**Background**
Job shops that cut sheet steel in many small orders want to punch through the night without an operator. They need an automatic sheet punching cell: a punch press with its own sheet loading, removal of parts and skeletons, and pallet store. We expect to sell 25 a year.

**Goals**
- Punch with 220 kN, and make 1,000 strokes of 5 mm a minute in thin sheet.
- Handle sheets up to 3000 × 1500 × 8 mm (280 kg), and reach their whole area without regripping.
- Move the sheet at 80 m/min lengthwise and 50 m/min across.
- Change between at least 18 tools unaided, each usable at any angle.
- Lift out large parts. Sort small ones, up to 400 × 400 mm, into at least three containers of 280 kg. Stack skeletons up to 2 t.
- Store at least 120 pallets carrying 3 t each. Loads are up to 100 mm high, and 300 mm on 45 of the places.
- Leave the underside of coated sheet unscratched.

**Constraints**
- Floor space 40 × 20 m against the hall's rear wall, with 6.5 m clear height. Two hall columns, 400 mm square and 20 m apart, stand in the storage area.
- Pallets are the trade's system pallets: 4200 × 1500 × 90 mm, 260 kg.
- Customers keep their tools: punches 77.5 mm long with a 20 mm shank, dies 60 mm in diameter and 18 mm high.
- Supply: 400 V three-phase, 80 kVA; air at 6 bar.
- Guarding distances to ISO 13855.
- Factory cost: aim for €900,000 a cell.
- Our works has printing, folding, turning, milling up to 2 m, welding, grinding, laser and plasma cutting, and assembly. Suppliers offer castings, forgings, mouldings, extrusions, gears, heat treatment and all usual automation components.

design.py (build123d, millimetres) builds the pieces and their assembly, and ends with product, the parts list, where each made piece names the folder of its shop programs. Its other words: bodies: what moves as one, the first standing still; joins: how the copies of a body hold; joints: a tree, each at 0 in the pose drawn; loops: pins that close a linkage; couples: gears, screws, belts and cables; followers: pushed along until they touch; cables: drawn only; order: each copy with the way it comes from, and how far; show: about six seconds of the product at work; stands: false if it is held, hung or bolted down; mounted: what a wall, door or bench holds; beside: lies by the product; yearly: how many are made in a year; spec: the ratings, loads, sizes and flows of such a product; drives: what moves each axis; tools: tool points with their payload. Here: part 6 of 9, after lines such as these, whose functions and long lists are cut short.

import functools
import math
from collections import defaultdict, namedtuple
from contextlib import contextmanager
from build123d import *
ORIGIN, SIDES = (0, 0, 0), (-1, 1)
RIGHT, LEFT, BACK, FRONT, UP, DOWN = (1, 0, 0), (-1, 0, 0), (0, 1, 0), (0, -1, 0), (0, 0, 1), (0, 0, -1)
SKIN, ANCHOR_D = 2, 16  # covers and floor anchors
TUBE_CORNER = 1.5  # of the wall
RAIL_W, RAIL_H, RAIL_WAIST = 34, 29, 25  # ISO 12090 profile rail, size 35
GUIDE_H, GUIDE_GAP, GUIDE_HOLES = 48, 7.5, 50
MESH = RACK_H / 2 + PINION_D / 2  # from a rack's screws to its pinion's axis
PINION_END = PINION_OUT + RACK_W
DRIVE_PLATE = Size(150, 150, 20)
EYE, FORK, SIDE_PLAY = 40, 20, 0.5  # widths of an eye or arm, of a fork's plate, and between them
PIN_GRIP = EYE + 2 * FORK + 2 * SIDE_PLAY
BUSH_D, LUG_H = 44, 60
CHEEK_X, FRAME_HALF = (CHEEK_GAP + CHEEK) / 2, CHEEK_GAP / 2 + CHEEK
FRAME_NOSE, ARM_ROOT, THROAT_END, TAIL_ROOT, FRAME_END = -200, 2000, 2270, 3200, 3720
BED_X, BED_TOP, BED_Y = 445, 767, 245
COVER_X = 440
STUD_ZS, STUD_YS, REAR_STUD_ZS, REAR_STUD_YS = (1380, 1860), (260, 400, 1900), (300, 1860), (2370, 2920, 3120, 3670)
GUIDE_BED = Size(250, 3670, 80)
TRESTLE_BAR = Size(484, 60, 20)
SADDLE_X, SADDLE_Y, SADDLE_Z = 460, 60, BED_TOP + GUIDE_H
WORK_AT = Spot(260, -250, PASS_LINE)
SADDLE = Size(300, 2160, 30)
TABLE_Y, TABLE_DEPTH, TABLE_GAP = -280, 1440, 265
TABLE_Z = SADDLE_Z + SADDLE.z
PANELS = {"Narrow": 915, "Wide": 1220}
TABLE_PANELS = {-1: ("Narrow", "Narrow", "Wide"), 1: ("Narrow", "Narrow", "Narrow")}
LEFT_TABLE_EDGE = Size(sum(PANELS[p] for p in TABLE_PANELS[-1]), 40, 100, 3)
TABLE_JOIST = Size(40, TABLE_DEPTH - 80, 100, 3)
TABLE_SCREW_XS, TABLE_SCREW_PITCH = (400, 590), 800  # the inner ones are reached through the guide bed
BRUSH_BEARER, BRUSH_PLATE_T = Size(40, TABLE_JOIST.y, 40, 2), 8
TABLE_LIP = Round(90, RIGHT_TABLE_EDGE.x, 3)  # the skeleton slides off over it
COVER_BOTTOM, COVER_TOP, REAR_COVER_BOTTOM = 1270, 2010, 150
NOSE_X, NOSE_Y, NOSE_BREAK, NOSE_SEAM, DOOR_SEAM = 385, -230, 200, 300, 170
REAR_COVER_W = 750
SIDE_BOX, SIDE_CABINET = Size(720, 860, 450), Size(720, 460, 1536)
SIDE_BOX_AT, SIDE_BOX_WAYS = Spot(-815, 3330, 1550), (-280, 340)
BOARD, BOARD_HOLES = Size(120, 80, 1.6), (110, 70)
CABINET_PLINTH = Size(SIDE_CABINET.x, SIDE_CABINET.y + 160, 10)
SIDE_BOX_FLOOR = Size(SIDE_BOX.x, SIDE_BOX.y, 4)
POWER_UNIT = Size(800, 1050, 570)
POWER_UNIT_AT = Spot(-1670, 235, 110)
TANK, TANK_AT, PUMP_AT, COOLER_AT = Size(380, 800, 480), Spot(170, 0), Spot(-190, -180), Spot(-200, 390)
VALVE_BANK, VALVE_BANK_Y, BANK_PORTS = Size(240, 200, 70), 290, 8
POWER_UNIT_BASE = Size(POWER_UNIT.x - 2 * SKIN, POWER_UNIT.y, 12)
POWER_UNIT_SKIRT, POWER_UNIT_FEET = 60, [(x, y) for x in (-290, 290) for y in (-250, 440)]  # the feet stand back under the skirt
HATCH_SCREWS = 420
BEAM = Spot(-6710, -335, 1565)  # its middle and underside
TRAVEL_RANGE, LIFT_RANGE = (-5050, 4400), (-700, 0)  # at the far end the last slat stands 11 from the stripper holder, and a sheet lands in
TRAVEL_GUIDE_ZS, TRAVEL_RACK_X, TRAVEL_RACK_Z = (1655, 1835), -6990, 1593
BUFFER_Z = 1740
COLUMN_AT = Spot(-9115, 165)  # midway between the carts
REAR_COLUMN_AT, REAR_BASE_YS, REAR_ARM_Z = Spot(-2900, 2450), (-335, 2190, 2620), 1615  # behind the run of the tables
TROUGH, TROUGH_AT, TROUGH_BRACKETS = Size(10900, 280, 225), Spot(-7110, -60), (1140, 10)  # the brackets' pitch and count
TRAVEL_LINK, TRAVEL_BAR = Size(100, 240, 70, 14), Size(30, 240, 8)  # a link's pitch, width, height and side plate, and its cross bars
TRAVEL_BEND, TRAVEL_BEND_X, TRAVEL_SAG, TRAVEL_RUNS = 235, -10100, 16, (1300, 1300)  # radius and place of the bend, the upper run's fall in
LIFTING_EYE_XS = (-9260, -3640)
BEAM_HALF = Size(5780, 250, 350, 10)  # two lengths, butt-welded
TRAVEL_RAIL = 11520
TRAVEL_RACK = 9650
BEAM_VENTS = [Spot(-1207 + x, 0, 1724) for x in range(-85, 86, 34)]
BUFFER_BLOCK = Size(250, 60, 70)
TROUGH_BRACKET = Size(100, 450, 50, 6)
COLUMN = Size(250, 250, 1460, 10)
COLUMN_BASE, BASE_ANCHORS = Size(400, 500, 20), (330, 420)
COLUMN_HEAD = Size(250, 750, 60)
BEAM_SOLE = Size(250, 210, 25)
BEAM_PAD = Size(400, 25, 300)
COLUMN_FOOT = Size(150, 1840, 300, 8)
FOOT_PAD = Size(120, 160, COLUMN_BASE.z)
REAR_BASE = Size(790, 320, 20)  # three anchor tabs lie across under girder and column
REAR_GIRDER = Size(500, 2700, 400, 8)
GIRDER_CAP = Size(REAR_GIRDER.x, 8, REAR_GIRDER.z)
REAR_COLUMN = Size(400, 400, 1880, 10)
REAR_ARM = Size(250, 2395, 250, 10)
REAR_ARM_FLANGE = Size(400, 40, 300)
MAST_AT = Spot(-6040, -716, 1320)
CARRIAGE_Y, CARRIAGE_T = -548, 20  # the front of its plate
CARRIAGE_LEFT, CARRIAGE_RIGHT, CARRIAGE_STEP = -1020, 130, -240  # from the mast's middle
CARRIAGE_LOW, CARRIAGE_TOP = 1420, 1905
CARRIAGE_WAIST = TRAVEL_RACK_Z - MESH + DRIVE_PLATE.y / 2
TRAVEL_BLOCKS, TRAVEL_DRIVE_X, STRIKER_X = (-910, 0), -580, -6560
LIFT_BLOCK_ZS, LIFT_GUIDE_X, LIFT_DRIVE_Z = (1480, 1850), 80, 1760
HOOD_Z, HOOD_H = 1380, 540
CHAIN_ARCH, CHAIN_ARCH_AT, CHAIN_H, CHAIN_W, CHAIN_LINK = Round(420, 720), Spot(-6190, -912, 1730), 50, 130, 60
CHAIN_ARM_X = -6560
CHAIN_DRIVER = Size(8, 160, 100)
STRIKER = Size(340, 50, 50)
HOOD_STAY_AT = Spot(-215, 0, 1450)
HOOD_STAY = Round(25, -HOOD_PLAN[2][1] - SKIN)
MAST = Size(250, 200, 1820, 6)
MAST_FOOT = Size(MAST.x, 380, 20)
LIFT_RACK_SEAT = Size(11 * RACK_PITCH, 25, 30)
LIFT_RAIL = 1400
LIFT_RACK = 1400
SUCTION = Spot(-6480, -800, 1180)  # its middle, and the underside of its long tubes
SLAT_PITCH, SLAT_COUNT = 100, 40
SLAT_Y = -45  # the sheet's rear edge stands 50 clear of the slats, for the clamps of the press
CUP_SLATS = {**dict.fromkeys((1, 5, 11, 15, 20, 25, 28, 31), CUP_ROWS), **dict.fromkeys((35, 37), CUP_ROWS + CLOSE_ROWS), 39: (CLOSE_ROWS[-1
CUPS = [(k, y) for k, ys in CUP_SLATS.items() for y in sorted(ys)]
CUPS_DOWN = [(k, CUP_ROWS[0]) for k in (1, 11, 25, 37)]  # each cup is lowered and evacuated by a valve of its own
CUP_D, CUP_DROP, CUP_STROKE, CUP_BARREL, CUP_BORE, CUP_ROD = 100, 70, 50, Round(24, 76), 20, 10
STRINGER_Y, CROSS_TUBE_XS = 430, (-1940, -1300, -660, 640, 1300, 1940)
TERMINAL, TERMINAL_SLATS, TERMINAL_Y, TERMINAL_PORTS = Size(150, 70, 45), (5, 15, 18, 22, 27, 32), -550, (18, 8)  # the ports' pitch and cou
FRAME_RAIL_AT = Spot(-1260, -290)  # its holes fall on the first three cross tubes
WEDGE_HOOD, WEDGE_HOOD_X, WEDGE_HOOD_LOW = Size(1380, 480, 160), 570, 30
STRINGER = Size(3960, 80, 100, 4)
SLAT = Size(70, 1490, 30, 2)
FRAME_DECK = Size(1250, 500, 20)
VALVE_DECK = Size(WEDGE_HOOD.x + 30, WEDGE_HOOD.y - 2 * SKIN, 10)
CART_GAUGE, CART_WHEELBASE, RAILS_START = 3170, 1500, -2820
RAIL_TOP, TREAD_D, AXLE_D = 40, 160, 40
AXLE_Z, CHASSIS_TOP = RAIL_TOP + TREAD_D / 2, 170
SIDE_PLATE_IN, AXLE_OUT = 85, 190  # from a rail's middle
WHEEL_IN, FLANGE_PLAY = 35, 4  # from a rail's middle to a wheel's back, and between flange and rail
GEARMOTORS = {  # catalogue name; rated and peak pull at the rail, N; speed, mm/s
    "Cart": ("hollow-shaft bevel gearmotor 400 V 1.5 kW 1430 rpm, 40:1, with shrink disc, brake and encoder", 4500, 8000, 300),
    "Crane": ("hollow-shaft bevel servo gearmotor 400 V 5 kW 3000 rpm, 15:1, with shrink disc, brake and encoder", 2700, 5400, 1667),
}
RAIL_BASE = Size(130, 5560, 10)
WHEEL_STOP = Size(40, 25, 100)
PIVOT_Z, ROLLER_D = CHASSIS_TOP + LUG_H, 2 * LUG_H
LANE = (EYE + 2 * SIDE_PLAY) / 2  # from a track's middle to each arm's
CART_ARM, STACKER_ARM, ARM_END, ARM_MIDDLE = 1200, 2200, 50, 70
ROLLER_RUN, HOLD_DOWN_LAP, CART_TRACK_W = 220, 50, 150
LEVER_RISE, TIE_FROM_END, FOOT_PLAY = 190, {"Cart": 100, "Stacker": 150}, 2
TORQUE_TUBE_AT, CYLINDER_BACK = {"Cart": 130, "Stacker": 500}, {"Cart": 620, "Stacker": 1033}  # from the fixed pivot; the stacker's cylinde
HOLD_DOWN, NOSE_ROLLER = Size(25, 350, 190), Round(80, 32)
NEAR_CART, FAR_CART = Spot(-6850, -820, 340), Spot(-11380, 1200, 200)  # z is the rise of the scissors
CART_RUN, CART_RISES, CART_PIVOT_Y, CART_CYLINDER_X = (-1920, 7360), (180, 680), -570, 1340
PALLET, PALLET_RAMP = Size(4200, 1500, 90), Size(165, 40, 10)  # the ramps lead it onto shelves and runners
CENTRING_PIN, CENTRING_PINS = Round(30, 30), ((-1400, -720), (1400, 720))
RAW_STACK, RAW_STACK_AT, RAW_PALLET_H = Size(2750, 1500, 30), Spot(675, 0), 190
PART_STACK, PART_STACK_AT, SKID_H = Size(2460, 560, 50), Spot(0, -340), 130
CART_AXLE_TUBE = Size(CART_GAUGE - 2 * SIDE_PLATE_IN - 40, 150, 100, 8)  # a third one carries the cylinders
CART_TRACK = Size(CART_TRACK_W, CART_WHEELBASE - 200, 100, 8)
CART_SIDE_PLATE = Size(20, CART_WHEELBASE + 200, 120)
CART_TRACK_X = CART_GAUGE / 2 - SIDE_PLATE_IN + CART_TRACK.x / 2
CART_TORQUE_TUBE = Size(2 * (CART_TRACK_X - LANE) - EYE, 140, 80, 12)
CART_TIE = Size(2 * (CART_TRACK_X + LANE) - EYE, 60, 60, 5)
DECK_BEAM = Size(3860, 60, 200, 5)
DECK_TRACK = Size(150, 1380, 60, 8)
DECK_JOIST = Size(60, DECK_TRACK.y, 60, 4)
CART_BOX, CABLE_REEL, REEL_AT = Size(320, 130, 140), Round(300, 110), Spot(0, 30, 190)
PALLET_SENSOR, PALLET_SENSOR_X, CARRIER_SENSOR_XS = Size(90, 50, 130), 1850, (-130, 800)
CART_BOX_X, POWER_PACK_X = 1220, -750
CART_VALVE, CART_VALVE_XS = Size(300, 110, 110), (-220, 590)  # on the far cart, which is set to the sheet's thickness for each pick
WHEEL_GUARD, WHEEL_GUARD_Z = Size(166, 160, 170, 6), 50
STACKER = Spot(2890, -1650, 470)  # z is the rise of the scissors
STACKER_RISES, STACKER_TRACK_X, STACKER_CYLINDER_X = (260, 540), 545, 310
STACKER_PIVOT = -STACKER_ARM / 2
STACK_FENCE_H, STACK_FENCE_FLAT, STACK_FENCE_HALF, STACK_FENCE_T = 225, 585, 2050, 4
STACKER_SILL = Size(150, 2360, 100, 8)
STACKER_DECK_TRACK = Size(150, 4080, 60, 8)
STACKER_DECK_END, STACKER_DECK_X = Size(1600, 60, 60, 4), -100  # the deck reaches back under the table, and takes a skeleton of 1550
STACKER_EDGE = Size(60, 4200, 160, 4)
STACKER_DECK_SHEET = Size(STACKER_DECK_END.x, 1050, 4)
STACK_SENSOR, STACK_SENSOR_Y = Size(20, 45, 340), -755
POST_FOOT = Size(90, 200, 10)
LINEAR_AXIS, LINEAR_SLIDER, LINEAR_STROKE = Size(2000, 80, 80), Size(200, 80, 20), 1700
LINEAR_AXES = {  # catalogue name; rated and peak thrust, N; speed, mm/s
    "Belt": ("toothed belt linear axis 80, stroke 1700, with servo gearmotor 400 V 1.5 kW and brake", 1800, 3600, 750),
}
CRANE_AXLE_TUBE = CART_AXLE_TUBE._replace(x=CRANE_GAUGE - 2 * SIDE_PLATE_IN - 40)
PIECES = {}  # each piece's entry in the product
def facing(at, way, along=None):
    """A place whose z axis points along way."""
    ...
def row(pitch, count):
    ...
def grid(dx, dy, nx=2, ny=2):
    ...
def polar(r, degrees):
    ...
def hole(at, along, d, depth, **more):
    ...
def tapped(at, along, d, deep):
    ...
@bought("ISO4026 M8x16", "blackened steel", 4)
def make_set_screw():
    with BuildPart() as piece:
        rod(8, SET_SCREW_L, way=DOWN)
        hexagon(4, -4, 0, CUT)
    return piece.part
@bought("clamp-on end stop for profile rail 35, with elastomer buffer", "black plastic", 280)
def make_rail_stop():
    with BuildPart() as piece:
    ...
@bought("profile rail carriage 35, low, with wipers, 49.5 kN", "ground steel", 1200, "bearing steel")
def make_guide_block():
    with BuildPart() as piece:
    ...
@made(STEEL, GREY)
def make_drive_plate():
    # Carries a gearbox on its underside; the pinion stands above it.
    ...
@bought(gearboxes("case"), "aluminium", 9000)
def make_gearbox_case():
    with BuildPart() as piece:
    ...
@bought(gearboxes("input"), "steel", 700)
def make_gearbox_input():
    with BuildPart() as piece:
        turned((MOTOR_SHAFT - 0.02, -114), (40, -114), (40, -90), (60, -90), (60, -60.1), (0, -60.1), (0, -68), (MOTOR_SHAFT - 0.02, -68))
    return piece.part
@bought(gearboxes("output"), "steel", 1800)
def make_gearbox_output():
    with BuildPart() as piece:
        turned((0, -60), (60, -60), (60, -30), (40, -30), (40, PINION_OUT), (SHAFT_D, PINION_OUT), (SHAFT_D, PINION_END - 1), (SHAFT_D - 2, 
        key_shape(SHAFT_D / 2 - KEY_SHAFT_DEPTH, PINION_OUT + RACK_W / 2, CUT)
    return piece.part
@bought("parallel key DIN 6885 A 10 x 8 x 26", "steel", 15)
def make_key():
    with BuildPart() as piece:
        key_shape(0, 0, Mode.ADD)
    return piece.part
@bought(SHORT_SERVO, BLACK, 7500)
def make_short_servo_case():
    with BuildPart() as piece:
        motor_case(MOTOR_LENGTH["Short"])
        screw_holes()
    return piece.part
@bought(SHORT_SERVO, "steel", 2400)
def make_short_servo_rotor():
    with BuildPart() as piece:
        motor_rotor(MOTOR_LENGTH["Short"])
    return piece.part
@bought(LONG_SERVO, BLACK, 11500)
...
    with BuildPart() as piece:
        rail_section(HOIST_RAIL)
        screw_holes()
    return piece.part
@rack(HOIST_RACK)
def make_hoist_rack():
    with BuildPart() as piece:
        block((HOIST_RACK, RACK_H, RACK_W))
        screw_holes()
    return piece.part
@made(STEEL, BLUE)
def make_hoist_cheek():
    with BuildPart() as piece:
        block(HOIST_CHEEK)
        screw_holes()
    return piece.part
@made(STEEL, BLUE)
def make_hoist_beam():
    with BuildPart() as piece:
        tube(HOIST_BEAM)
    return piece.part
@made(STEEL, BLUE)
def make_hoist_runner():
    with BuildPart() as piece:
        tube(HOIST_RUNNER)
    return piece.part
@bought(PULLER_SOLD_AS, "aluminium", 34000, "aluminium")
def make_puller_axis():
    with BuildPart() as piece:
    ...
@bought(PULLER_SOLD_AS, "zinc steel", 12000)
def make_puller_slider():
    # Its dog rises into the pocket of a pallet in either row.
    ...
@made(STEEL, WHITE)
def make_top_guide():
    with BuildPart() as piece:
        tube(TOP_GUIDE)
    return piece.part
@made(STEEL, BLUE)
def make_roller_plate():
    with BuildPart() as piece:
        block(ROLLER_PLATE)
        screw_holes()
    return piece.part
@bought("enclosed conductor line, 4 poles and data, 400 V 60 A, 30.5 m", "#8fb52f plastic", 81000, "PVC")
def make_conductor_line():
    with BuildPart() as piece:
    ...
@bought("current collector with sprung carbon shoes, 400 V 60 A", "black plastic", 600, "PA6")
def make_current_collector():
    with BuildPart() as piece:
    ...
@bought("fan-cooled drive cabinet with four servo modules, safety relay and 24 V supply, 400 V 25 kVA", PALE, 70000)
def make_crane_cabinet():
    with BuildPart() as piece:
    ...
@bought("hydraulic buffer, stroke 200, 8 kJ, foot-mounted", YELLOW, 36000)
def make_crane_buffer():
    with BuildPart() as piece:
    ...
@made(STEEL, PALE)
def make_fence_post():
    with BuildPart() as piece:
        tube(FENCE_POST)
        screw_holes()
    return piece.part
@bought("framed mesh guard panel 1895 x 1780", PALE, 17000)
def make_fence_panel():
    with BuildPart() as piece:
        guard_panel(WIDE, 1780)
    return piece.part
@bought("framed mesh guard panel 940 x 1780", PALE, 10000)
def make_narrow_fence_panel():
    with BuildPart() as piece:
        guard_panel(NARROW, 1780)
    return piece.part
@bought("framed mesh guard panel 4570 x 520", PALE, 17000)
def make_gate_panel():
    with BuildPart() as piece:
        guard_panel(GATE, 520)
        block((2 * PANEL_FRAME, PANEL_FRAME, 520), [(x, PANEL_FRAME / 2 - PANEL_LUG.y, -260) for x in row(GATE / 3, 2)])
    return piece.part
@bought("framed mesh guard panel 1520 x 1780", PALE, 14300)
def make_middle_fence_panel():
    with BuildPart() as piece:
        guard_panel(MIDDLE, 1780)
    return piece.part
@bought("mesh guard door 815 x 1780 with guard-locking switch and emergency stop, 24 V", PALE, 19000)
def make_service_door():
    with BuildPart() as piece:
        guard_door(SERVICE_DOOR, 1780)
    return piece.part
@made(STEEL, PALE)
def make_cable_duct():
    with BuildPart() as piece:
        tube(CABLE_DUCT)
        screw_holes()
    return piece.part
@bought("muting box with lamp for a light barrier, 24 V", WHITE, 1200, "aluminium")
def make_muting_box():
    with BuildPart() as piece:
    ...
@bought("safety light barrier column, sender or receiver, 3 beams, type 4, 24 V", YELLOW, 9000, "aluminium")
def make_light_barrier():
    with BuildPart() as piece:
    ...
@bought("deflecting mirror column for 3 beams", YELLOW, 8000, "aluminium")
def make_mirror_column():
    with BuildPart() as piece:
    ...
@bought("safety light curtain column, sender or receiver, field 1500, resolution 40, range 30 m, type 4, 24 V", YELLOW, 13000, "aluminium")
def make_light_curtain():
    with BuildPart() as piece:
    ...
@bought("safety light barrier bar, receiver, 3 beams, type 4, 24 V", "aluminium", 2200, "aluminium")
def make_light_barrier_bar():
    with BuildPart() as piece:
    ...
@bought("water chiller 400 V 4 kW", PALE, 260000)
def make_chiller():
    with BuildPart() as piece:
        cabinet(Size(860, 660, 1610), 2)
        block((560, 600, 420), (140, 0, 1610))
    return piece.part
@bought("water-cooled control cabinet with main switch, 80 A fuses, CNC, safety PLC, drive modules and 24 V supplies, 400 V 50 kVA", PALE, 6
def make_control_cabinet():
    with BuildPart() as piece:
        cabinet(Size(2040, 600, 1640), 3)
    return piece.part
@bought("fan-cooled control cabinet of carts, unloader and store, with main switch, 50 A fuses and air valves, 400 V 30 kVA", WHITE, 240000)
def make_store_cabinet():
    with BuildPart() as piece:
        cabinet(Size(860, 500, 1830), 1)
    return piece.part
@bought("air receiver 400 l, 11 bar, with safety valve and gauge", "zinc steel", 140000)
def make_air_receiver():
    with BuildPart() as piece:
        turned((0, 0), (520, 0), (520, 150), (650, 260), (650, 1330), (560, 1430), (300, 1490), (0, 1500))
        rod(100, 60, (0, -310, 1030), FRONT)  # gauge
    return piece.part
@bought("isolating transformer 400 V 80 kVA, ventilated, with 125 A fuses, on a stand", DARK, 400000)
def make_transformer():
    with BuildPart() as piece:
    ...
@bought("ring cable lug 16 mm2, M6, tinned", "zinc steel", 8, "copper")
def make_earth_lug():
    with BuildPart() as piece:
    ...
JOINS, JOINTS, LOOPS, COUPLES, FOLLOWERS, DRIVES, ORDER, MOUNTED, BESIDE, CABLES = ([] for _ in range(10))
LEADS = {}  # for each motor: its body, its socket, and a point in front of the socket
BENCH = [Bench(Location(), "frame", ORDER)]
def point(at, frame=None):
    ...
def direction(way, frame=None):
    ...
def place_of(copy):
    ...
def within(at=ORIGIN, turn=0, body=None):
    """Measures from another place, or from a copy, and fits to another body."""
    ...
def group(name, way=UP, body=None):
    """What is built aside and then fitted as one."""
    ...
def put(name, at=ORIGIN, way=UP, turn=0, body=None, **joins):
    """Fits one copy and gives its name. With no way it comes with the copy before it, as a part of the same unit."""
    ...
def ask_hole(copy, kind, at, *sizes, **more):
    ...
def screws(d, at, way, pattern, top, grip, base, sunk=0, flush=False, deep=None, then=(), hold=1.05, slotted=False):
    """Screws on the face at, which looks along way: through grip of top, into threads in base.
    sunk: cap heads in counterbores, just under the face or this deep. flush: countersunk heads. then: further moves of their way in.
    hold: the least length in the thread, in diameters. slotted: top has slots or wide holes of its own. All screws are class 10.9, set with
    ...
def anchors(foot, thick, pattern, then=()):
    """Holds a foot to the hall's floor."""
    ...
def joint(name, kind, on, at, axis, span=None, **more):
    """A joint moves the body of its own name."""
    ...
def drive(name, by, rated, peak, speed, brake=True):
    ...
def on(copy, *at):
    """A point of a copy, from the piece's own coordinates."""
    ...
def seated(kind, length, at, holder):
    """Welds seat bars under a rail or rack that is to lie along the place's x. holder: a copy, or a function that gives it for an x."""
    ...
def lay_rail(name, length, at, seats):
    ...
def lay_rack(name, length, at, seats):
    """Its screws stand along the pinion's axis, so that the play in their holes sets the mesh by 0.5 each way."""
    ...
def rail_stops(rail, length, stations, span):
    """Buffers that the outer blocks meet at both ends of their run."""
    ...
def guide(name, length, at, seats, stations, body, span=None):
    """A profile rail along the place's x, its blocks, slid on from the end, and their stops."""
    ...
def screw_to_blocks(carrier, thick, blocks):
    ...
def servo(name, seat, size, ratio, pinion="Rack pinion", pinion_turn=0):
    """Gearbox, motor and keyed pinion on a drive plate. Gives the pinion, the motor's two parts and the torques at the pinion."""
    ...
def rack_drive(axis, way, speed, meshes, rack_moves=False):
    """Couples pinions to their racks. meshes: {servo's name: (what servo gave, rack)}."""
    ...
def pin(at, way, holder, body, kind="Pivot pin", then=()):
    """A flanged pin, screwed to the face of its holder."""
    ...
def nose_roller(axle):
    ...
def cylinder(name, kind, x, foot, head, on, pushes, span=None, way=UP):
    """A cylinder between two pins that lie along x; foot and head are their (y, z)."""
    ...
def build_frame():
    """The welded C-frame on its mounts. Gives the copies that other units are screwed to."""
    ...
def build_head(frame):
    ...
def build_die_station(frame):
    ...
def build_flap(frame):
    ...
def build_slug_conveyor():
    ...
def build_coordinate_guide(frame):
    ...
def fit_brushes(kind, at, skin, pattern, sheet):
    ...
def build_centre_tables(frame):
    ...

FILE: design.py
def build_tables(saddles, beds):
    edge_y, top = (TABLE_DEPTH - LEFT_TABLE_EDGE.y) / 2, TABLE_JOIST.z
    for s, side in zip(SIDES, ("Left", "Right")):
        widths = [PANELS[p] for p in TABLE_PANELS[s]]
        seams = [TABLE_GAP + sum(widths[:k]) for k in range(len(widths) + 1)]
        with within((0, TABLE_Y, TABLE_Z), body="press y"):
            with group("table", [(1000, 0, 0)] if s > 0 else [(-30, 0, 0), (0, -3500, 0)]):
                edges = [put(f"{side} table edge", (s * (seams[0] + seams[-1]) / 2, k * edge_y, 0)) for k in SIDES]
                for x in [seams[0] + TABLE_JOIST.x / 2, *seams[1:-1], seams[-1] - TABLE_JOIST.x / 2]:
                    put("Table joist", (s * x, 0, 0), weld=edges)
                for k, edge in list(zip(SIDES, edges))[s > 0:]:  # the stacker stands under the right table's front edge
                    put("Table bracket", (s * (SADDLE_X + SADDLE.x / 2 + 30), k * edge_y, 0), DOWN, 90 - 90 * s, weld=edge)
                if s > 0:
                    lip = put("Table lip", facing((TABLE_GAP, -(TABLE_DEPTH + TABLE_LIP.d) / 2, top / 2), RIGHT), FRONT, weld=edges[0])
                middles = [s * (a + b) / 2 for a, b in zip(seams, seams[1:])]
                bearer = put("Table bearer", (s * SADDLE_X, 0, 0), DOWN, weld=edges)
                for x in (x + dx for x, width in zip(middles, widths) for dx in row(width // 3, 3)):
                    put("Brush bearer", (x, 0, top - BRUSH_PLATE_T - BRUSH_BEARER.z), weld=edges)
                if s > 0:
                    with within(lip):
                        put("Tube plug", (0, 0, TABLE_LIP.z), press=lip)
                for kind, x, width in zip(TABLE_PANELS[s], middles, widths):
                    with group("table panel"):
                        skin = put(f"{kind} table panel", (x, 0, top))
                        fit_brushes(kind, (x, 0, top), skin, grid(width - 130, TABLE_DEPTH - 130), SKIN)
                    for k, edge in zip(SIDES, edges):
                        screws(3, (x, k * edge_y, top + SKIN), UP, grid((width - 60) // 3, 0, 4), skin, SKIN, edge, flush=True, deep=10, hold=2.3)
            for x in TABLE_SCREW_XS:
                screws(12, (s * x, 0, -SADDLE.z), DOWN, grid(0, TABLE_SCREW_PITCH), saddles[s], SADDLE.z, bearer, then=[(0, 0, 470), (0, 2500, 0)])
            for y in row(TABLE_SCREW_PITCH, 2):
                ask_hole(beds[s], hole, (s * TABLE_SCREW_XS[0], y, BED_TOP - TABLE_Z), 25, GUIDE_BED.z + 1)

# ---------------------------------------------------------------- assembly: covers and side box of the press

def valve_board(at, base, thick):
    with within(at):
        spots = grid(*BOARD_HOLES)
        for k, (x, y) in enumerate(spots):
            put("Board standoff", (x, y, 0), None if k else UP)
            ask_hole(base, tapped, (x, y, 0), 3, thick + 2)
        put("Valve board", (0, 0, 10))
        PIECES["Screw M3x6"] = {"bought": "ISO4762 M3x6", "finish": "zinc steel"}
        for k, (x, y) in enumerate(spots):
            put("Screw M3x6", (x, y, 10 + BOARD.z), None if k else UP)


def build_covers(frame):
    def fasten(cover, s, ys, zs):
        for y in ys:
            for z in zs:
                screws(6, (s * COVER_X, y, z), (s, 0, 0), [(0, 0)], cover, SKIN, frame["stud"][s, y, z], deep=14)

    def fasten_nose(cover, s):
        fasten(cover, s, STUD_YS[:1], STUD_ZS)
        for z in STUD_ZS:
            screws(6, (s * CHEEK_X, NOSE_Y, z), FRONT, [(0, 0)], cover, SKIN, frame["nose stud"][s, z], deep=14)

    with group("white nose", FRONT):
        nose = put("White nose", (0, 0, COVER_BOTTOM))
        put("Chin", (0, NOSE_Y + SKIN, COVER_BOTTOM), DOWN, weld=nose)
    fasten_nose(nose, -1)
    with group("blue nose"):
        nose = put("Blue nose", (0, 0, COVER_BOTTOM))
        put("Blue nose lid", (0, 0, COVER_TOP), weld=nose)
    fasten_nose(nose, 1)
    for s in SIDES:
        at = (s * COVER_X, (NOSE_SEAM + THROAT_END) / 2, COVER_BOTTOM if s > 0 else COVER_TOP)
        fasten(put("Arm cover", at, (s, 0, 0), (0, 90 - 90 * s, 0)), s, STUD_YS[1:], STUD_ZS)
        for k in range(2):
            cover = put("Rear cover", (s * COVER_X, THROAT_END + (k + 0.5) * REAR_COVER_W, REAR_COVER_BOTTOM), (s, 0, 0), 90 - 90 * s)
            fasten(cover, s, REAR_STUD_YS[2 * k:2 * k + 2], REAR_STUD_ZS[:1] if s > 0 and k else REAR_STUD_ZS)
    box = put("Terminal box", (COVER_X, THROAT_END + 1.5 * REAR_COVER_W, REAR_STUD_ZS[1]), RIGHT)
    for y in REAR_STUD_YS[2:]:  # the box shares the last cover's upper screws
        screws(6, (COVER_X + 6, y, REAR_STUD_ZS[1]), RIGHT, [(0, 0)], box, 6 + SKIN, frame["stud"][1, y, REAR_STUD_ZS[1]], deep=14)
    with within((SIDE_BOX_AT.x, SIDE_BOX_AT.y, 0)):
        back = (SIDE_BOX.y - SIDE_CABINET.y) / 2
        with group("side box"):
            plinth = put("Cabinet plinth", (0, back, 0))
            walls = [put("Cabinet wall", (0, back, CABINET_PLINTH.z), turn=turn, weld=plinth) for turn in (0, 180)]
            floor = put("Side box floor", (0, 0, SIDE_BOX_AT.z - SIDE_BOX_FLOOR.z), weld=walls)
            for turn in (0, 180):
                put("Side box wall", (0, 0, SIDE_BOX_AT.z), turn=turn, weld=floor)
            valve_board((-180, 200, SIDE_BOX_AT.z), floor, SIDE_BOX_FLOOR.z)
            screws(4, (130, 200, SIDE_BOX_AT.z + 10), UP, grid(236, 80), put("Valve island", (130, 200, SIDE_BOX_AT.z)), 10, floor, sunk=True)
        anchors(plinth, CABINET_PLINTH.z, grid(0, SIDE_CABINET.y + 90))


# ---------------------------------------------------------------- assembly: hydraulic unit

def build_power_unit():
    bar_z = POWER_UNIT.z - SKIN - TRESTLE_BAR.z / 2
    with within(POWER_UNIT_AT):
        with group("power unit base"), within((0, 0, -POWER_UNIT_BASE.z)):
            base = put("Power unit base")
            for spot in POWER_UNIT_FEET:
                MOUNTED.append(put("Rubber mount", (*spot, 0), DOWN))  # they stand on the floor unbolted
                ask_hole(base, tapped, (*spot, POWER_UNIT_BASE.z), 12, POWER_UNIT_BASE.z + 4)
        screws(12, (*PUMP_AT[:2], 17), UP, grid(300, 240), put("Pump set", PUMP_AT), 17, base)
        tank = put("Oil tank", TANK_AT)
        screws(10, (*TANK_AT[:2], 8), UP, grid(280, TANK.y + 50), tank, 8, base)
        with within((TANK_AT.x, VALVE_BANK_Y, TANK.z)):
            screws(8, (0, 0, 40), UP, grid(200, 170), put("Valve bank"), 40, tank, sunk=20)
        screws(8, (COOLER_AT.x, COOLER_AT.y - 95, 8), UP, grid(280, 0), put("Oil cooler", (COOLER_AT.x, COOLER_AT.y - 20, 0)), 8, base, deep=15)
        with group("hood"):
            hood = put("Power unit hood", (0, 0, POWER_UNIT.z))
            bar = put("Trestle bar", (0, (TRESTLE_BAR.y - POWER_UNIT.y) / 2, bar_z - TRESTLE_BAR.z / 2), DOWN, weld=hood)
        for s in SIDES:
            screws(5, (s * POWER_UNIT.x / 2, 0, -POWER_UNIT_BASE.z / 2), (s, 0, 0), grid(760, 0), hood, SKIN, base, hold=2)
        hatch = put("Power unit front", (0, -(POWER_UNIT.y + SKIN) / 2, -POWER_UNIT_SKIRT), FRONT)
        for holder, z in ((base, -POWER_UNIT_BASE.z / 2), (bar, bar_z)):
            screws(5, (0, -POWER_UNIT.y / 2 - SKIN, z), FRONT, grid(HATCH_SCREWS, 0), hatch, SKIN, holder)


def build_press():
    frame = build_frame()
    build_die_station(frame)
    build_head(frame)
    build_flap(frame)
    build_centre_tables(frame)
    saddles, clamps = build_coordinate_guide(frame)
    build_tables(saddles, frame["bed"])
    build_slug_conveyor()
    build_covers(frame)
    put("Work sheet", WORK_AT, FRONT, body="press x")


# ---------------------------------------------------------------- assembly: loader beam and its supports

def build_supports():
    """Gives the two plates that the beam is screwed to."""
    with within(COLUMN_AT):
        toe = -COLUMN.y / 2 - COLUMN_FOOT.y + 90
        with group("column"):
            base = put("Column base")
            column = put("Column", (0, 0, COLUMN_BASE.z), weld=base)
            foot = put("Column foot", (0, -(COLUMN.y + COLUMN_FOOT.y) / 2, COLUMN_BASE.z), FRONT, weld=[column, base])
            pad = put("Foot pad", (0, toe, 0), DOWN, weld=foot)
            put("Column rib", (0, COLUMN.y / 2, COLUMN_BASE.z), BACK, weld=[column, base])
            for s in SIDES:
                put("Column gusset", (s * COLUMN.x / 2, 0, COLUMN_BASE.z), (s, 0, 0), 90 - 90 * s, weld=[column, base])
            head = put("Column head", (0, (COLUMN.y - COLUMN_HEAD.y) / 2, COLUMN_BASE.z + COLUMN.z), weld=column)
        anchors(base, COLUMN_BASE.z, grid(*BASE_ANCHORS))
        anchors(pad, FOOT_PAD.z, [(0, 0)], [(0, 0, COLUMN_FOOT.z)])
    with within(REAR_COLUMN_AT):
        face = -REAR_COLUMN.y / 2
        with group("rear support"):
            tabs = [put("Rear base", (0, y - REAR_COLUMN_AT.y, 0)) for y in REAR_BASE_YS]
            column = put("Rear column", (0, 0, REAR_BASE.z), weld=tabs[1:])
            put("Girder cap", (0, GIRDER_CAP.z / 2, REAR_BASE.z + REAR_COLUMN.z + GIRDER_CAP.y / 2), turn=(90, 0, 0), weld=column)
            girder = put("Rear girder", (0, face - REAR_GIRDER.y / 2, REAR_BASE.z), weld=[*tabs[:2], column])
            put("Girder cap", (0, face - REAR_GIRDER.y - GIRDER_CAP.y / 2, REAR_BASE.z), weld=girder)
            arm = put("Rear arm", (0, face - REAR_ARM.y / 2, REAR_ARM_Z), FRONT, weld=column)
            flange = put("Rear arm flange", (0, face - REAR_ARM.y - REAR_ARM_FLANGE.y / 2, REAR_ARM_Z - 25), FRONT, weld=arm)
        for tab in tabs:
            anchors(tab, REAR_BASE.z, grid(670, 0))
    return head, flange


def build_beam(head, flange):
    """Gives the travel's guide blocks and rack."""
    front, back, top = BEAM.y - BEAM_HALF.y / 2, BEAM.y + BEAM_HALF.y / 2, BEAM.z + BEAM_HALF.z
    with group("beam"):
        halves = [put("Beam half", (BEAM.x - BEAM_HALF.x / 2, *BEAM[1:]), turn=180)]
        halves.append(put("Beam half", (BEAM.x + BEAM_HALF.x / 2, *BEAM[1:]), weld=halves[0]))
        half_at = lambda x: halves[x > BEAM.x]
        seats = [seated("rail", TRAVEL_RAIL, facing((BEAM.x, front, z), FRONT), half_at) for z in TRAVEL_GUIDE_ZS]
        rack_seat = seated("rack", TRAVEL_RACK, facing((TRAVEL_RACK_X, front, TRAVEL_RACK_Z), FRONT), half_at)
        for vent in BEAM_VENTS:
            with within(facing(vent._replace(y=front), FRONT)):
                ask_hole(halves[1], hole, ORIGIN, 16, BEAM_HALF.wall + 1)
        buffers = []
        for s, end in zip(SIDES, TRAVEL_RANGE):
            x = STRIKER_X + end + s * (STRIKER.x / 2 + 40)
            buffers.append((s, x, put("Buffer block", (x + s * BUFFER_BLOCK.x / 2, front - BUFFER_BLOCK.y / 2, BUFFER_Z - BUFFER_BLOCK.z / 2), FRONT, 90 - 90 * s, weld=half_at(x))))
        for x in LIFTING_EYE_XS:
            put("Lifting eye", (x, BEAM.y, top + 40), turn=90, weld=half_at(x))
        brackets = [put("Trough bracket", (TROUGH_AT.x + x, TROUGH_AT.y + (TROUGH.y - TROUGH_BRACKET.y) / 2, top), weld=half_at(TROUGH_AT.x + x)) for x in row(*TROUGH_BRACKETS)]
        sole = put("Beam sole", (COLUMN_AT.x, BEAM.y, BEAM.z - BEAM_SOLE.z), DOWN, weld=halves[0])
        pad = put("Beam pad", (REAR_COLUMN_AT.x, back + BEAM_PAD.y / 2, BEAM.z + (BEAM_HALF.z - BEAM_PAD.z) / 2), BACK, weld=halves[1])
    screws(20, (COLUMN_AT.x, BEAM.y, COLUMN_BASE.z + COLUMN.z), DOWN, grid(170, 150), head, COLUMN_HEAD.z, sole, deep=30, hold=1)
    screws(16, (REAR_COLUMN_AT.x, back + BEAM_PAD.y + REAR_ARM_FLANGE.y, REAR_ARM_Z + REAR_ARM.z / 2), BACK, grid(340, 230), flange, REAR_ARM_FLANGE.y, pad, deep=30)
    for s, x, holder in buffers:
        with within(facing((x, front - BUFFER_BLOCK.y / 2, BUFFER_Z), (-s, 0, 0))):
            put("Buffer")
            ask_hole(holder, tapped, ORIGIN, 10, 20)
    floor = top + TROUGH_BRACKET.z + SKIN
    trough = put("Trough", TROUGH_AT._replace(z=floor - SKIN), turn=(180, 0, 0))
    put("Travel chain", (TRAVEL_BEND_X, TROUGH_AT.y, floor + TRAVEL_LINK.z / 2 + TRAVEL_BEND), None, body="travel chain")
    for bracket in brackets:
        screws(3, (on(bracket, *ORIGIN).x, TROUGH_AT.y + TROUGH.y / 2 - 10, floor), UP, grid(50, 0), trough, SKIN, bracket, flush=True, deep=10, hold=2.3)
    joint("travel chain", "slide", "frame", (TRAVEL_BEND_X, TROUGH_AT.y, floor), RIGHT)
    stations = [MAST_AT.x + x - BEAM.x for x in TRAVEL_BLOCKS]
    blocks = [b for seat in seats for b in guide("Travel rail", *seat, stations, "loader travel")]
    return blocks, lay_rack("Travel rack", *rack_seat)


# ---------------------------------------------------------------- assembly: loader carriage and mast

def build_carriage(blocks, travel_rack):
    """Hangs the suction frame on the mast's foot too."""
    joint("loader travel", "slide", "frame", (MAST_AT.x, CARRIAGE_Y, TRAVEL_GUIDE_ZS[0]), RIGHT, TRAVEL_RANGE)
    joint("loader lift", "slide", "loader travel", (MAST_AT.x, CARRIAGE_Y, LIFT_DRIVE_Z), UP, LIFT_RANGE)
    mast_back, mast_left = MAST_AT.y + MAST.y / 2, MAST_AT.x - MAST.x / 2
    rail_y, pinion_y, rail_z = CARRIAGE_Y - GUIDE_H, CARRIAGE_Y - DRIVE_PLATE.x / 2, MAST_AT.z + 30 + LIFT_RAIL / 2
    with within(body="loader travel"):
        with group("carriage", FRONT):
            carriage = put("Carriage plate", (MAST_AT.x, CARRIAGE_Y + CARRIAGE_T / 2, CARRIAGE_LOW))
            put("Striker", (STRIKER_X, CARRIAGE_Y + CARRIAGE_T + STRIKER.y / 2, BUFFER_Z - STRIKER.z / 2), BACK, weld=carriage)
            travel_seat = put("Drive plate", facing((MAST_AT.x + TRAVEL_DRIVE_X, CARRIAGE_Y, TRAVEL_RACK_Z - MESH), BACK, UP), DOWN, weld=carriage)
            lift_seat = put("Drive plate", facing((mast_left - LIFT_RACK_SEAT.z - PINION_END - 1, pinion_y, LIFT_DRIVE_Z), RIGHT, UP), FRONT, weld=carriage)
            stay = put("Hood stay", facing((MAST_AT.x + HOOD_STAY_AT.x, CARRIAGE_Y, HOOD_STAY_AT.z), FRONT), FRONT, weld=carriage)
            anchor_x = CHAIN_ARCH_AT.x - CHAIN_ARCH.d / 2
            anchor = put("Chain anchor", (anchor_x - 4, CARRIAGE_Y, CARRIAGE_TOP - 65), FRONT, weld=carriage)
            travel = servo("loader travel", travel_seat, "Short", 10)
            lift = servo("loader lift", lift_seat, "Long", 32)
            screw_to_blocks(carriage, CARRIAGE_T, [put("Guide block", facing((MAST_AT.x + s * LIFT_GUIDE_X, rail_y, z), BACK, UP), FRONT) for s in SIDES for z in LIFT_BLOCK_ZS])
        screw_to_blocks(carriage, CARRIAGE_T, blocks)
        screws(8, (CHAIN_ARM_X, CARRIAGE_Y - 6, CARRIAGE_TOP - 35), FRONT, grid(100, 0), put("Chain arm", (CHAIN_ARM_X, CARRIAGE_Y, CARRIAGE_TOP)), 6, carriage, deep=23, hold=1.5)
    with within(body="loader lift"):
        with group("mast", [(0, 0, 700)]):
            mast = put("Mast", MAST_AT)
            put("Mast cap", (*MAST_AT[:2], MAST_AT.z + MAST.z), weld=mast)
            put("Chain driver", (CHAIN_ARCH_AT.x + CHAIN_ARCH.d / 2 - CHAIN_H - CHAIN_DRIVER.x / 2 - 1, MAST_AT.y - (MAST.y + CHAIN_DRIVER.y) / 2, CHAIN_ARCH_AT.z - 40), FRONT, weld=mast)
            foot = put("Mast foot", (MAST_AT.x, mast_back - MAST_FOOT.y / 2, MAST_AT.z - MAST_FOOT.z), DOWN, weld=mast)
            seats = [seated("rail", LIFT_RAIL, facing((MAST_AT.x + s * LIFT_GUIDE_X, mast_back, rail_z), BACK, UP), mast) for s in SIDES]
            rack_seat = seated("rack", LIFT_RACK, facing((mast_left, pinion_y - MESH, LIFT_DRIVE_Z - 60 + LIFT_RACK / 2), LEFT, UP), mast)
            rails = [lay_rail("Lift rail", *seat) for seat in seats]
            lift_rack = lay_rack("Lift rack", *rack_seat)
        rail_stops(rails[1], LIFT_RAIL, [z - rail_z for z in LIFT_BLOCK_ZS], [-z for z in LIFT_RANGE])
    rack_drive("loader travel", RIGHT, 1250, {"loader travel": (travel, travel_rack)})
    COUPLES.append({"follows": "travel chain", "drive": "loader travel", "ratio": 0.5, "cable": True})  # the upper run draws the loop along
    rack_drive("loader lift", UP, 383, {"loader lift": (lift, lift_rack)}, rack_moves=True)
    build_suction_frame(foot)
    with within(body="loader travel"):
        screws(6, (anchor_x - 8, CHAIN_ARCH_AT.y, CARRIAGE_TOP - 55), LEFT, grid(90, 40), anchor, 8, put("Lift chain", CHAIN_ARCH_AT), deep=10)
        with within((MAST_AT.x, CARRIAGE_Y, HOOD_Z)):
            with group("carriage hood", [(0, -600, 0)]):
                hood = put("Carriage hood")
                put("Carriage lid", (0, 0, HOOD_H), weld=hood)
            screws(6, (CARRIAGE_LEFT - SKIN, CARRIAGE_T / 2, (CARRIAGE_WAIST + CARRIAGE_TOP) / 2 - HOOD_Z), LEFT, grid(0, 110, ny=3), hood, SKIN, carriage)
            screws(6, (HOOD_STAY_AT.x, -HOOD_STAY.z - SKIN, HOOD_STAY_AT.z - HOOD_Z), FRONT, [(0, 0)], hood, SKIN, stay, deep=14)


# ---------------------------------------------------------------- assembly: suction frame

def build_suction_frame(mast_foot):
    with within(SUCTION, body="loader lift"):
        with group("suction frame", [(0, 0, -60), (0, -2000, 0)]):
            stringers = [put("Stringer", (0, s * STRINGER_Y, 0)) for s in SIDES]
            tubes = [put("Cross tube", (x, 0, 0), weld=stringers) for x in CROSS_TUBE_XS]
            deck = put("Frame deck", (WEDGE_HOOD_X - FRAME_DECK.x / 2 - 2, 0, STRINGER.z), weld=tubes[2])
            valves = put("Valve deck", (WEDGE_HOOD_X + VALVE_DECK.x / 2, 0, STRINGER.z), weld=tubes[3:])
            JOINS.append([deck, put("Cross tube", (MAST_AT.x - SUCTION.x, 0, 0), DOWN, weld=stringers), "weld"])
            xs = row(SLAT_PITCH, SLAT_COUNT)
            slats = [put("Cup slat" if k in (*CUP_SLATS, *TERMINAL_SLATS) else "Slat", (x, SLAT_Y, -SLAT.z), DOWN, weld=stringers) for k, x in enumerate(xs)]
            for n, (k, y) in enumerate(CUPS, 1):
                name, raised = f"cup {n}", 0 if (k, y) in CUPS_DOWN else CUP_STROKE
                parts = [put("Cup stem", (xs[k], y, -SLAT.z), DOWN), put("Suction cup", (xs[k], y, raised - SLAT.z), None, body=name)]
                joint(name, "slide", "loader lift", (xs[k], y, 0), UP, (-raised, CUP_STROKE - raised))
                drive(name, parts, 160, 160, 200, False)  # the load hangs on the cylinder's end stop
            for k in TERMINAL_SLATS:
                screws(6, (xs[k], TERMINAL_Y, 8), UP, grid(0, 90), put("Cup valves", (xs[k], TERMINAL_Y, 0)), 8, slats[k], deep=9)
            rail = put("Lift rail", FRAME_RAIL_AT._replace(z=STRINGER.z))
            for x, cross in zip(CROSS_TUBE_XS[:3], tubes):
                screws(8, (x, FRAME_RAIL_AT.y, STRINGER.z + RAIL_H), UP, [(0, 0)], rail, RAIL_H, cross, sunk=True)
            sensor = put("Sheet sensor", (STRINGER.x / 2, 190, 0), RIGHT)
            screws(6, (STRINGER.x / 2 + 8, 190, 50), RIGHT, grid(340, 0), sensor, 8, tubes[-1], deep=9)
            with within((WEDGE_HOOD_X, 0, STRINGER.z)):
                valve_board((300, 0, VALVE_DECK.z), valves, VALVE_DECK.z)
                with group("valve hood"):
                    roof = put("Valve hood top")
                    sides = [put("Valve hood side", (0, s * (WEDGE_HOOD.y - SKIN) / 2, 0), (0, s, 0), weld=roof) for s in SIDES]
                for s, side in zip(SIDES, sides):
                    screws(4, (WEDGE_HOOD.x / 2, s * WEDGE_HOOD.y / 2, VALVE_DECK.z / 2), (0, s, 0), grid(1000, 0), side, SKIN, valves, hold=2)
        screws(16, (MAST_AT.x - SUCTION.x, MAST_AT.y - SUCTION.y - MAST.y / 2 - 90, STRINGER.z + FRAME_DECK.z + MAST_FOOT.z), UP, grid(180, 100), mast_foot, MAST_FOOT.z, deck)


# ---------------------------------------------------------------- assembly: floor rails and running gear

def floor_rail(lengths, wheel_span):
    """A rail along y from the origin, with a stop for the outer wheel at each end of its run."""
    for k in range(lengths):
        middle = (k + 0.5) * RAIL_BASE.y
        with group("rail"):
            base = put("Rail base", (0, middle, 0))
            head = put("Rail head", (0, middle, RAIL_BASE.z), weld=base)
            for s, y in zip(SIDES, wheel_span):
                y += s * (TREAD_D + WHEEL_STOP.y) / 2
                if abs(y - middle) < RAIL_BASE.y / 2:
                    put("Wheel stop", (0, y, RAIL_TOP), weld=head)
        anchors(base, RAIL_BASE.z, [(-42, -2400), (42, 0), (-42, 2400)])
        yield head


def chassis(kind, gauge, wheelbase):
    """Two axle tubes between side plates, with a track tube outside each. Gives axle tubes, side plates and tracks."""
    tubes = [put(f"{kind} axle tube", (0, y, CHASSIS_TOP - CART_AXLE_TUBE.z)) for y in row(wheelbase, 2)]
    sides = [put(f"{kind} side plate", (s * (gauge / 2 - SIDE_PLATE_IN - CART_SIDE_PLATE.x / 2), 0, AXLE_Z - CART_SIDE_PLATE.z / 2), (s, 0, 0), weld=tubes) for s in SIDES]
    tracks = [put(f"{kind} track", (s * (gauge / 2 - SIDE_PLATE_IN + CART_TRACK.x / 2), 0, CHASSIS_TOP - CART_TRACK.z), (s, 0, 0), weld=side) for s, side in zip(SIDES, sides)]
    return tubes, sides, tracks


def running_gear(name, kind, gauge, wheelbase, sides, track, rails, span, way=BACK, **interlock):
    """Bearings, axles, wheels and the gearmotor on the front axle."""
    joint(name, "slide", "frame", (gauge / 2, 0, RAIL_TOP), way, span, lifts_off=True, **interlock)
    face = gauge / 2 - SIDE_PLATE_IN
    for y, body in zip(row(wheelbase, 2)[::-1], (f"{name} idle axle", f"{name} driven axle")):
        inserts = []
        for s, side in zip(SIDES, sides):
            with within(facing((s * face, y, AXLE_Z), (s, 0, 0))):
                housing = put("Bearing housing")
                inserts.append(put("Bearing insert", (0, 0, 1), None, body=body))
                screws(12, (0, 0, 14), UP, grid(140, 0), housing, 14, side, deep=24)
        k = way[1] if y > 0 else 1  # the side on which its long end stands out
        axle = put(f"{kind} axle", facing((-k * (gauge / 2 + 60), y, AXLE_Z), (k, 0, 0), UP), [(gauge + 300, 0, 0)], body=body, press=inserts)
        for s in SIDES:
            with within(facing((s * (gauge / 2 - WHEEL_IN), y, AXLE_Z), (s, 0, 0), UP), body=body):
                wheel = put("Rail wheel")
                with within(facing((-35, 0, 75), RIGHT)):
                    put("Wheel pin", way=[(0, 0, 72)], press=[wheel, axle])
                    ask_hole(axle, hole, (0, 0, 35 + AXLE_D / 2), 12, AXLE_D + 2)
        joint(body, "hinge", name, (0, y, AXLE_Z), (way[1], 0, 0))
        rail = min(rails, key=lambda r: (place_of(r).position - place_of(wheel).position).length)
        COUPLES.append({"follows": body, "drive": name, "between": [wheel, rail], "friction": True, "crossed": True})
    with within(facing((face + CART_TRACK.x, y, AXLE_Z), RIGHT)):
        motor = [put(f"{kind} gearmotor case"), put(f"{kind} gearmotor shaft", way=None, body=body, press=axle)]
        screws(8, (430, 0, 12), UP, grid(0, 44), motor[0], 12, track)  # the torque arm
        LEADS[name] = [name, *(point((260, y, 80)) for y in (115, 170))]
    drive(name, motor, *GEARMOTORS[kind][1:])


# ---------------------------------------------------------------- assembly: scissor lifts

def cylinder_forks(xs, y, beam):
    return {x: [put("Fork lug", (x + s * (PIN_GRIP - FORK) / 2, y, PIVOT_Z), weld=beam) for s in SIDES][-1] for x in xs}


def foot_forks(track_x, y, tracks):
    """A lug on each side of each inner arm, welded with a pin through both. Gives the outer ones."""
    for s, track in zip(SIDES, tracks):
        put("Fork lug", (s * (track_x - (PIN_GRIP + FORK) / 2 - FOOT_PLAY), y, PIVOT_Z), weld=track)
    return [put("Pivot lug", (s * (track_x + LANE), y, PIVOT_Z), weld=track) for s, track in zip(SIDES, tracks)]


def scissors(name, kind, length, track_x, y0, rise, rises, tracks, lugs, forks, build_deck):
    """Two scissors in YZ planes, with their cylinders and deck. rise is the height between the fixed pivots, as drawn."""
    on, inner, outer, deck = BENCH[-1].body, f"{name} inner arms", f"{name} outer arms", f"{name} deck"
    slope = lambda h: math.degrees(math.asin(h / length))
    angle, reach, tube_at = slope(rise), math.sqrt(length**2 - rise**2), TORQUE_TUBE_AT[kind]

    def lever_pin(h):
        y, z = polar(math.hypot(tube_at, LEVER_RISE), slope(h) + math.degrees(math.atan2(LEVER_RISE, tube_at)))
        return y0 + y, PIVOT_Z + z

    def bush(x, y, seat):
        put("Pivot bush", facing((x + math.copysign(EYE / 2, x), y, 0), (-math.copysign(1, x), 0, 0)), (math.copysign(1, x), 0, 0), press=seat)

    def roller(arm_x, side, arm):
        """On a pin through the arm's free end; side is the way from the arm to the roller."""
        face = arm_x - side * EYE / 2
        axle = pin((face, length, 0), (-side, 0, 0), arm, BENCH[-1].body, "Roller pin")
        with within(facing((face + side * (EYE + SIDE_PLAY / 2), length, 0), (side, 0, 0))):
            with group("roller"):
                put("Pivot bush", (0, 0, SIDE_PLAY), press=put("Roller"))
            put("Circlip", (0, 0, 2 * LANE + SIDE_PLAY / 2), snap=axle)
        nose_roller(axle)

    def hold_down(x, z, side, track, turn):
        """Screwed to the side of a track whose running face is at z."""
        with within((x + side * (CART_TRACK.x + HOLD_DOWN.x) / 2, y0 + length - 12 - ROLLER_RUN / 2, z), (0, 0, 90 - 90 * side)), within(turn=(turn, 0, 0)):
            screws(8, (HOLD_DOWN.x / 2, 0, -30), RIGHT, grid(60, 0, 5), put("Hold down", (0, 0, -HOLD_DOWN_LAP), [(150, 0, 0), (0, 0, 60)]), HOLD_DOWN.x, track, flush=True)

    with group("scissors", [(0, 0, 800)]):
        with within((0, y0, PIVOT_Z), (angle, 0, 0), inner):
            torque = put(f"{kind} torque tube", (0, tube_at, -CART_TORQUE_TUBE.z / 2))
            levers = {x: [put("Lift lever", (x + s * (PIN_GRIP - FORK) / 2, tube_at, LEVER_RISE), weld=torque) for s in SIDES][-1] for x in forks}
            for s, arm in [(s, put(f"{kind} inner arm", (s * (track_x - LANE), 0, 0), (s, 0, 0), weld=torque)) for s in SIDES]:
                bush(s * (track_x - LANE), 0, arm)
                bush(s * (track_x - LANE), length / 2, arm)
                roller(s * (track_x - LANE), s, arm)
        with within((0, y0, PIVOT_Z + rise), (-angle, 0, 0), outer):
            with group("outer arms", [(0, length, 0)]):
                tie = put(f"{kind} tie", (0, length - TIE_FROM_END[kind], -CART_TIE.z / 2))
                arms = [put(f"{kind} inner arm", (s * (track_x + LANE), 0, 0), (s, 0, 0), weld=tie) for s in SIDES]  # all four arms are alike
                for s, arm in zip(SIDES, arms):
                    bush(s * (track_x + LANE), 0, arm)
                    bush(s * (track_x + LANE), length / 2, arm)
                    roller(s * (track_x + LANE), -s, arm)
            for s, arm in zip(SIDES, arms):
                pin((s * (track_x + PIN_GRIP / 2), length / 2, 0), (s, 0, 0), arm, outer)
    for s, foot, track in zip(SIDES, lugs, tracks):
        pin((s * (track_x + PIN_GRIP / 2), y0, PIVOT_Z), (s, 0, 0), foot, on, "Foot pin")
        hold_down(s * track_x, CHASSIS_TOP, s, track, 0)
    joint(inner, "hinge", on, (track_x, y0, PIVOT_Z), RIGHT)
    joint(outer, "hinge", inner, (track_x, y0 + reach / 2, PIVOT_Z + rise / 2), RIGHT)
    joint(deck, "hinge", outer, (track_x, y0, PIVOT_Z + rise), RIGHT)
    for track, arms, z in ((on, outer, PIVOT_Z), (deck, inner, PIVOT_Z + rise)):
        LOOPS.append({"type": "slot", "between": [track, arms], "at": point((track_x, y0 + reach, z)), "axis": direction(RIGHT), "along": direction(BACK)})

    foot = (y0 + CYLINDER_BACK[kind], PIVOT_Z)
    stroke = [math.dist(foot, lever_pin(h)) - math.dist(foot, lever_pin(rise)) for h in rises]
    for k, (x, fork) in enumerate(forks.items()):
        parts = cylinder(f"{name} twin" if k else name, "Lift", x, foot, lever_pin(rise), on, inner, None if k else stroke)
        pin((x + PIN_GRIP / 2, *foot), RIGHT, fork, on)
        with within(levers[x]):
            pin((FORK / 2, 0, 0), RIGHT, levers[x], inner)
        if not k:  # both cylinders hang on one valve
            drive(name, parts, 254000, 254000, 8)
    with within((0, 0, PIVOT_Z + rise + LUG_H), body=deck):
        with group("deck"):
            tracks = build_deck()
            hangers = [put("Pivot lug", (s * (track_x - LANE), y0, -LUG_H), DOWN, (0, 180, 0), weld=track) for s, track in zip(SIDES, tracks)]
        for s, hanger, track in zip(SIDES, hangers, tracks):
            pin((s * (track_x - PIN_GRIP / 2), y0, -LUG_H), (-s, 0, 0), hanger, deck, then=[(-length / 2, 0, 0)] * (kind == "Stacker"))
            hold_down(s * track_x, 0, -s, track, 180)

# ---------------------------------------------------------------- assembly: carts

def build_cart(name, at, valves=(), sensors=(), **interlock):
    """Gives the deck's two beams, and the height of their tops."""
    rails = []
    for s in SIDES:
        with within((at.x + s * CART_GAUGE / 2, RAILS_START, 0)):
            rails += floor_rail(2, [y + k * ((CART_SIDE_PLATE.y - TREAD_D) / 2 + WHEEL_GUARD.wall) - RAILS_START for k, y in zip(SIDES, CART_RUN)])
    beams = []

    def deck():
        tracks = [put("Deck track", (s * CART_TRACK_X, 0, 0)) for s in SIDES]
        with within(turn=180):
            beams.extend(put("Deck beam", (0, s * (DECK_TRACK.y + DECK_BEAM.y) / 2, DECK_TRACK.z - DECK_BEAM.z), (0, s, 0), weld=tracks) for s in SIDES)
            for x in (-1, -0.3, 0.3, 1):
                put("Deck joist", (x * (DECK_BEAM.x - DECK_JOIST.x) / 2, 0, 0), weld=beams)
            for (x, y), beam in zip(CENTRING_PINS, beams):
                put("Centring pin", (x, y, DECK_TRACK.z), weld=beam)
            for x, drop in [(s * PALLET_SENSOR_X, PALLET_SENSOR.z + 30) for s in SIDES] + [(x, PALLET_SENSOR.z / 2 + 30) for x in sensors]:
                with within((x, -PALLET.y / 2, DECK_TRACK.z - drop)):
                    screws(5, (0, -5, PALLET_SENSOR.z / 2), FRONT, grid(PALLET_SENSOR.x + 22, 0), put("Pallet sensor", way=FRONT), 5, beams[0], deep=10)
        return tracks

    # The scissors' fixed pivots and the driven axle are at the rear, so chassis and scissors are measured from behind.
    tube_z, front = CHASSIS_TOP - CART_AXLE_TUBE.z, -CART_WHEELBASE / 2
    bearer_y = (CART_AXLE_TUBE.y + CRANE_AXLE_TUBE.x) / 2 + front
    with within((at.x, at.y, 0), body=name), group("cart"):
        with within(turn=180):
            (rear_tube, front_tube), sides, tracks = chassis("Cart", CART_GAUGE, CART_WHEELBASE)
            cross = put("Cart axle tube", (0, 2 * bearer_y - front, tube_z), weld=sides)
            lugs, forks = foot_forks(CART_TRACK_X, CART_PIVOT_Y, tracks), {}
            for x in row(2 * CART_CYLINDER_X, 2):
                forks |= cylinder_forks([x], CART_PIVOT_Y + CYLINDER_BACK["Cart"], put("Crane axle tube", (x, bearer_y, tube_z), turn=90, weld=[rear_tube, cross]))
        screws(8, (POWER_PACK_X, -front, CHASSIS_TOP + 8), UP, grid(410, 0), put("Power pack", (POWER_PACK_X, -front, CHASSIS_TOP)), 8, rear_tube)
        for kind, size, xs in (("Cart box", CART_BOX, row(2 * CART_BOX_X, 2)), ("Cart valve", CART_VALVE, valves)):
            for x in xs:
                screws(8, (x, front, CHASSIS_TOP + 8), UP, grid(size.x + 30, 0), put(kind, (x, front, CHASSIS_TOP)), 8, front_tube)
        with within(turn=180):
            scissors(f"{name} lift", "Cart", CART_ARM, CART_TRACK_X, CART_PIVOT_Y, at.z, CART_RISES, tracks, lugs, forks, deck)
            running_gear(name, "Cart", CART_GAUGE, CART_WHEELBASE, sides, tracks[1], rails, [y - at.y for y in CART_RUN], FRONT, **interlock)
            for s, side, k in ((s, side, k) for s, side in zip(SIDES, sides) for k in SIDES):
                x, y = s * (CART_GAUGE / 2 - SIDE_PLATE_IN - CART_SIDE_PLATE.x / 2), k * CART_SIDE_PLATE.y / 2
                guard = put("Wheel guard", (x + s * (WHEEL_GUARD.x - CART_SIDE_PLATE.x) / 2, y, WHEEL_GUARD_Z), (0, k, 0), 90 + 90 * k)
                screws(6, (x, y + k * WHEEL_GUARD.wall, AXLE_Z - 10), (0, k, 0), grid(0, 70), guard, WHEEL_GUARD.wall, side, hold=1.5)
        with within(facing(REEL_AT._replace(x=CART_TRACK_X + CART_TRACK.x / 2), RIGHT)):
            screws(8, (0, AXLE_Z - REEL_AT.z, 12), UP, grid(CABLE_REEL.d + 50, 0), put("Cable reel"), 12, tracks[0])
    return beams, PIVOT_Z + at.z + LUG_H + DECK_TRACK.z


def build_carts():
    beams, z = build_cart("near cart", NEAR_CART)
    with within((*NEAR_CART[:2], z), body="near cart lift deck"):
        sheet = put("Cover sheet", (0, 0, PALLET.z), rests=put("Pallet", rests=beams))
        skid = put("Skid", (*PART_STACK_AT[:2], PALLET.z + 1), rests=sheet)
        put("Part stack", (*PART_STACK_AT[:2], PALLET.z + 1 + SKID_H), rests=skid)
    beams, z = build_cart("far cart", FAR_CART, CART_VALVE_XS, CARRIER_SENSOR_XS, after={"far cart lift": 40})  # a cart enters the store with its pallet above the shelves
    with within((*FAR_CART[:2], z), body="far cart lift deck"):
        carrier = put("Raw pallet", (*RAW_STACK_AT[:2], PALLET.z), rests=put("Pallet", rests=beams))
        put("Raw stack", (*RAW_STACK_AT[:2], PALLET.z + RAW_PALLET_H), rests=carrier)


# ---------------------------------------------------------------- assembly: skeleton stacker

def post(name, at, turn=0):
    """A post on an anchored foot."""
    with within(at, turn):
        with group("post"):
            foot = put("Post foot")
            upright = put(name, (0, 0, POST_FOOT.z), weld=foot)
        anchors(foot, POST_FOOT.z, grid(0, 140))
    return upright


def build_stacker():
    def deck():
        tracks = [put("Stacker deck track", (s * STACKER_TRACK_X, 0, 0)) for s in SIDES]
        ends = [put("Stacker deck end", (STACKER_DECK_X, s * (STACKER_DECK_TRACK.y + STACKER_DECK_END.y) / 2, 0), weld=tracks) for s in SIDES]
        for y in row(STACKER_DECK_SHEET.y, 4):
            put("Stacker deck sheet", (STACKER_DECK_X, y, STACKER_DECK_TRACK.z), weld=tracks)
        x = STACKER_DECK_X + (STACKER_DECK_END.x + STACKER_EDGE.x) / 2
        wall_x = x - STACKER_EDGE.x / 2 + TUBE_CORNER * STACKER_EDGE.wall + STACK_FENCE_T / 2  # no ledge is left for a skeleton to land on
        edge = put("Stacker edge", (x, 0, -30), RIGHT, weld=ends)
        for s in SIDES:
            wall = put("Stack fence", (wall_x, 0, STACKER_EDGE.z - 30), turn=90 - 90 * s, weld=edge)
            put("Fence rib", (wall_x + STACK_FENCE_T / 2, s * (STACK_FENCE_FLAT - 10), STACKER_EDGE.z - 30), RIGHT, weld=[wall, edge])
        with within((x + (STACKER_EDGE.x + STACK_SENSOR.x) / 2, STACK_SENSOR_Y, 0)):
            screws(4, (STACK_SENSOR.x / 2, 0, 60), RIGHT, grid(0, 80), put("Stack sensor", way=RIGHT), STACK_SENSOR.x, edge, sunk=15, deep=9)
        return tracks

    sill_z = CHASSIS_TOP - STACKER_SILL.z
    with within((*STACKER[:2], -sill_z), -90):
        with group("stacker base"):
            crosses = [put("Stacker cross sill", (0, y, sill_z)) for y in (STACKER_PIVOT, STACKER_PIVOT + CYLINDER_BACK["Stacker"], 300)]
            sills = [put("Stacker sill", (s * STACKER_TRACK_X, 0, sill_z), weld=crosses) for s in SIDES]
            tabs = [put("Foot pad", (s * STACKER_TRACK_X, k * (STACKER_SILL.y + FOOT_PAD.y) / 2, sill_z), weld=sill) for s, sill in zip(SIDES, sills) for k in SIDES]
            lugs = foot_forks(STACKER_TRACK_X, STACKER_PIVOT, sills)
            forks = cylinder_forks(row(2 * STACKER_CYLINDER_X, 2), STACKER_PIVOT + CYLINDER_BACK["Stacker"], crosses[1])
        for tab in tabs:
            anchors(tab, FOOT_PAD.z, [(0, 0)])
        screws(8, (0, 300, CHASSIS_TOP + 8), UP, grid(410, 0), put("Power pack", (0, 300, CHASSIS_TOP)), 8, crosses[2])
        scissors("stacker lift", "Stacker", STACKER_ARM, STACKER_TRACK_X, STACKER_PIVOT, STACKER.z, STACKER_RISES, sills, lugs, forks, deck)


# ---------------------------------------------------------------- assembly: skeleton gripper

def linear_axis(name, kind, at, turn, seats, thick, end):
    """A linear axis, screwed on from behind, with its slider at one end. Gives the slider."""
    with within(at, turn):
        parts = [put(f"{kind} axis"), put(f"{kind} slider", (end * LINEAR_STROKE / 2, 0, LINEAR_AXIS.z), None, body=name)]
        for x, seat in seats.items():
            screws(8, (x, 0, -thick), DOWN, grid(0, 50), seat, thick, parts[0])
        LEADS[name] = [BENCH[-1].body, *(point((LINEAR_AXIS.x / 2 - x, 210, LINEAR_AXIS.z / 2)) for x in (83, 150))]
        joint(name, "slide", BENCH[-1].body, (0, 0, LINEAR_AXIS.z), (-end, 0, 0), (0, LINEAR_STROKE))
    drive(name, parts, *LINEAR_AXES[kind][1:])
    return parts[1]
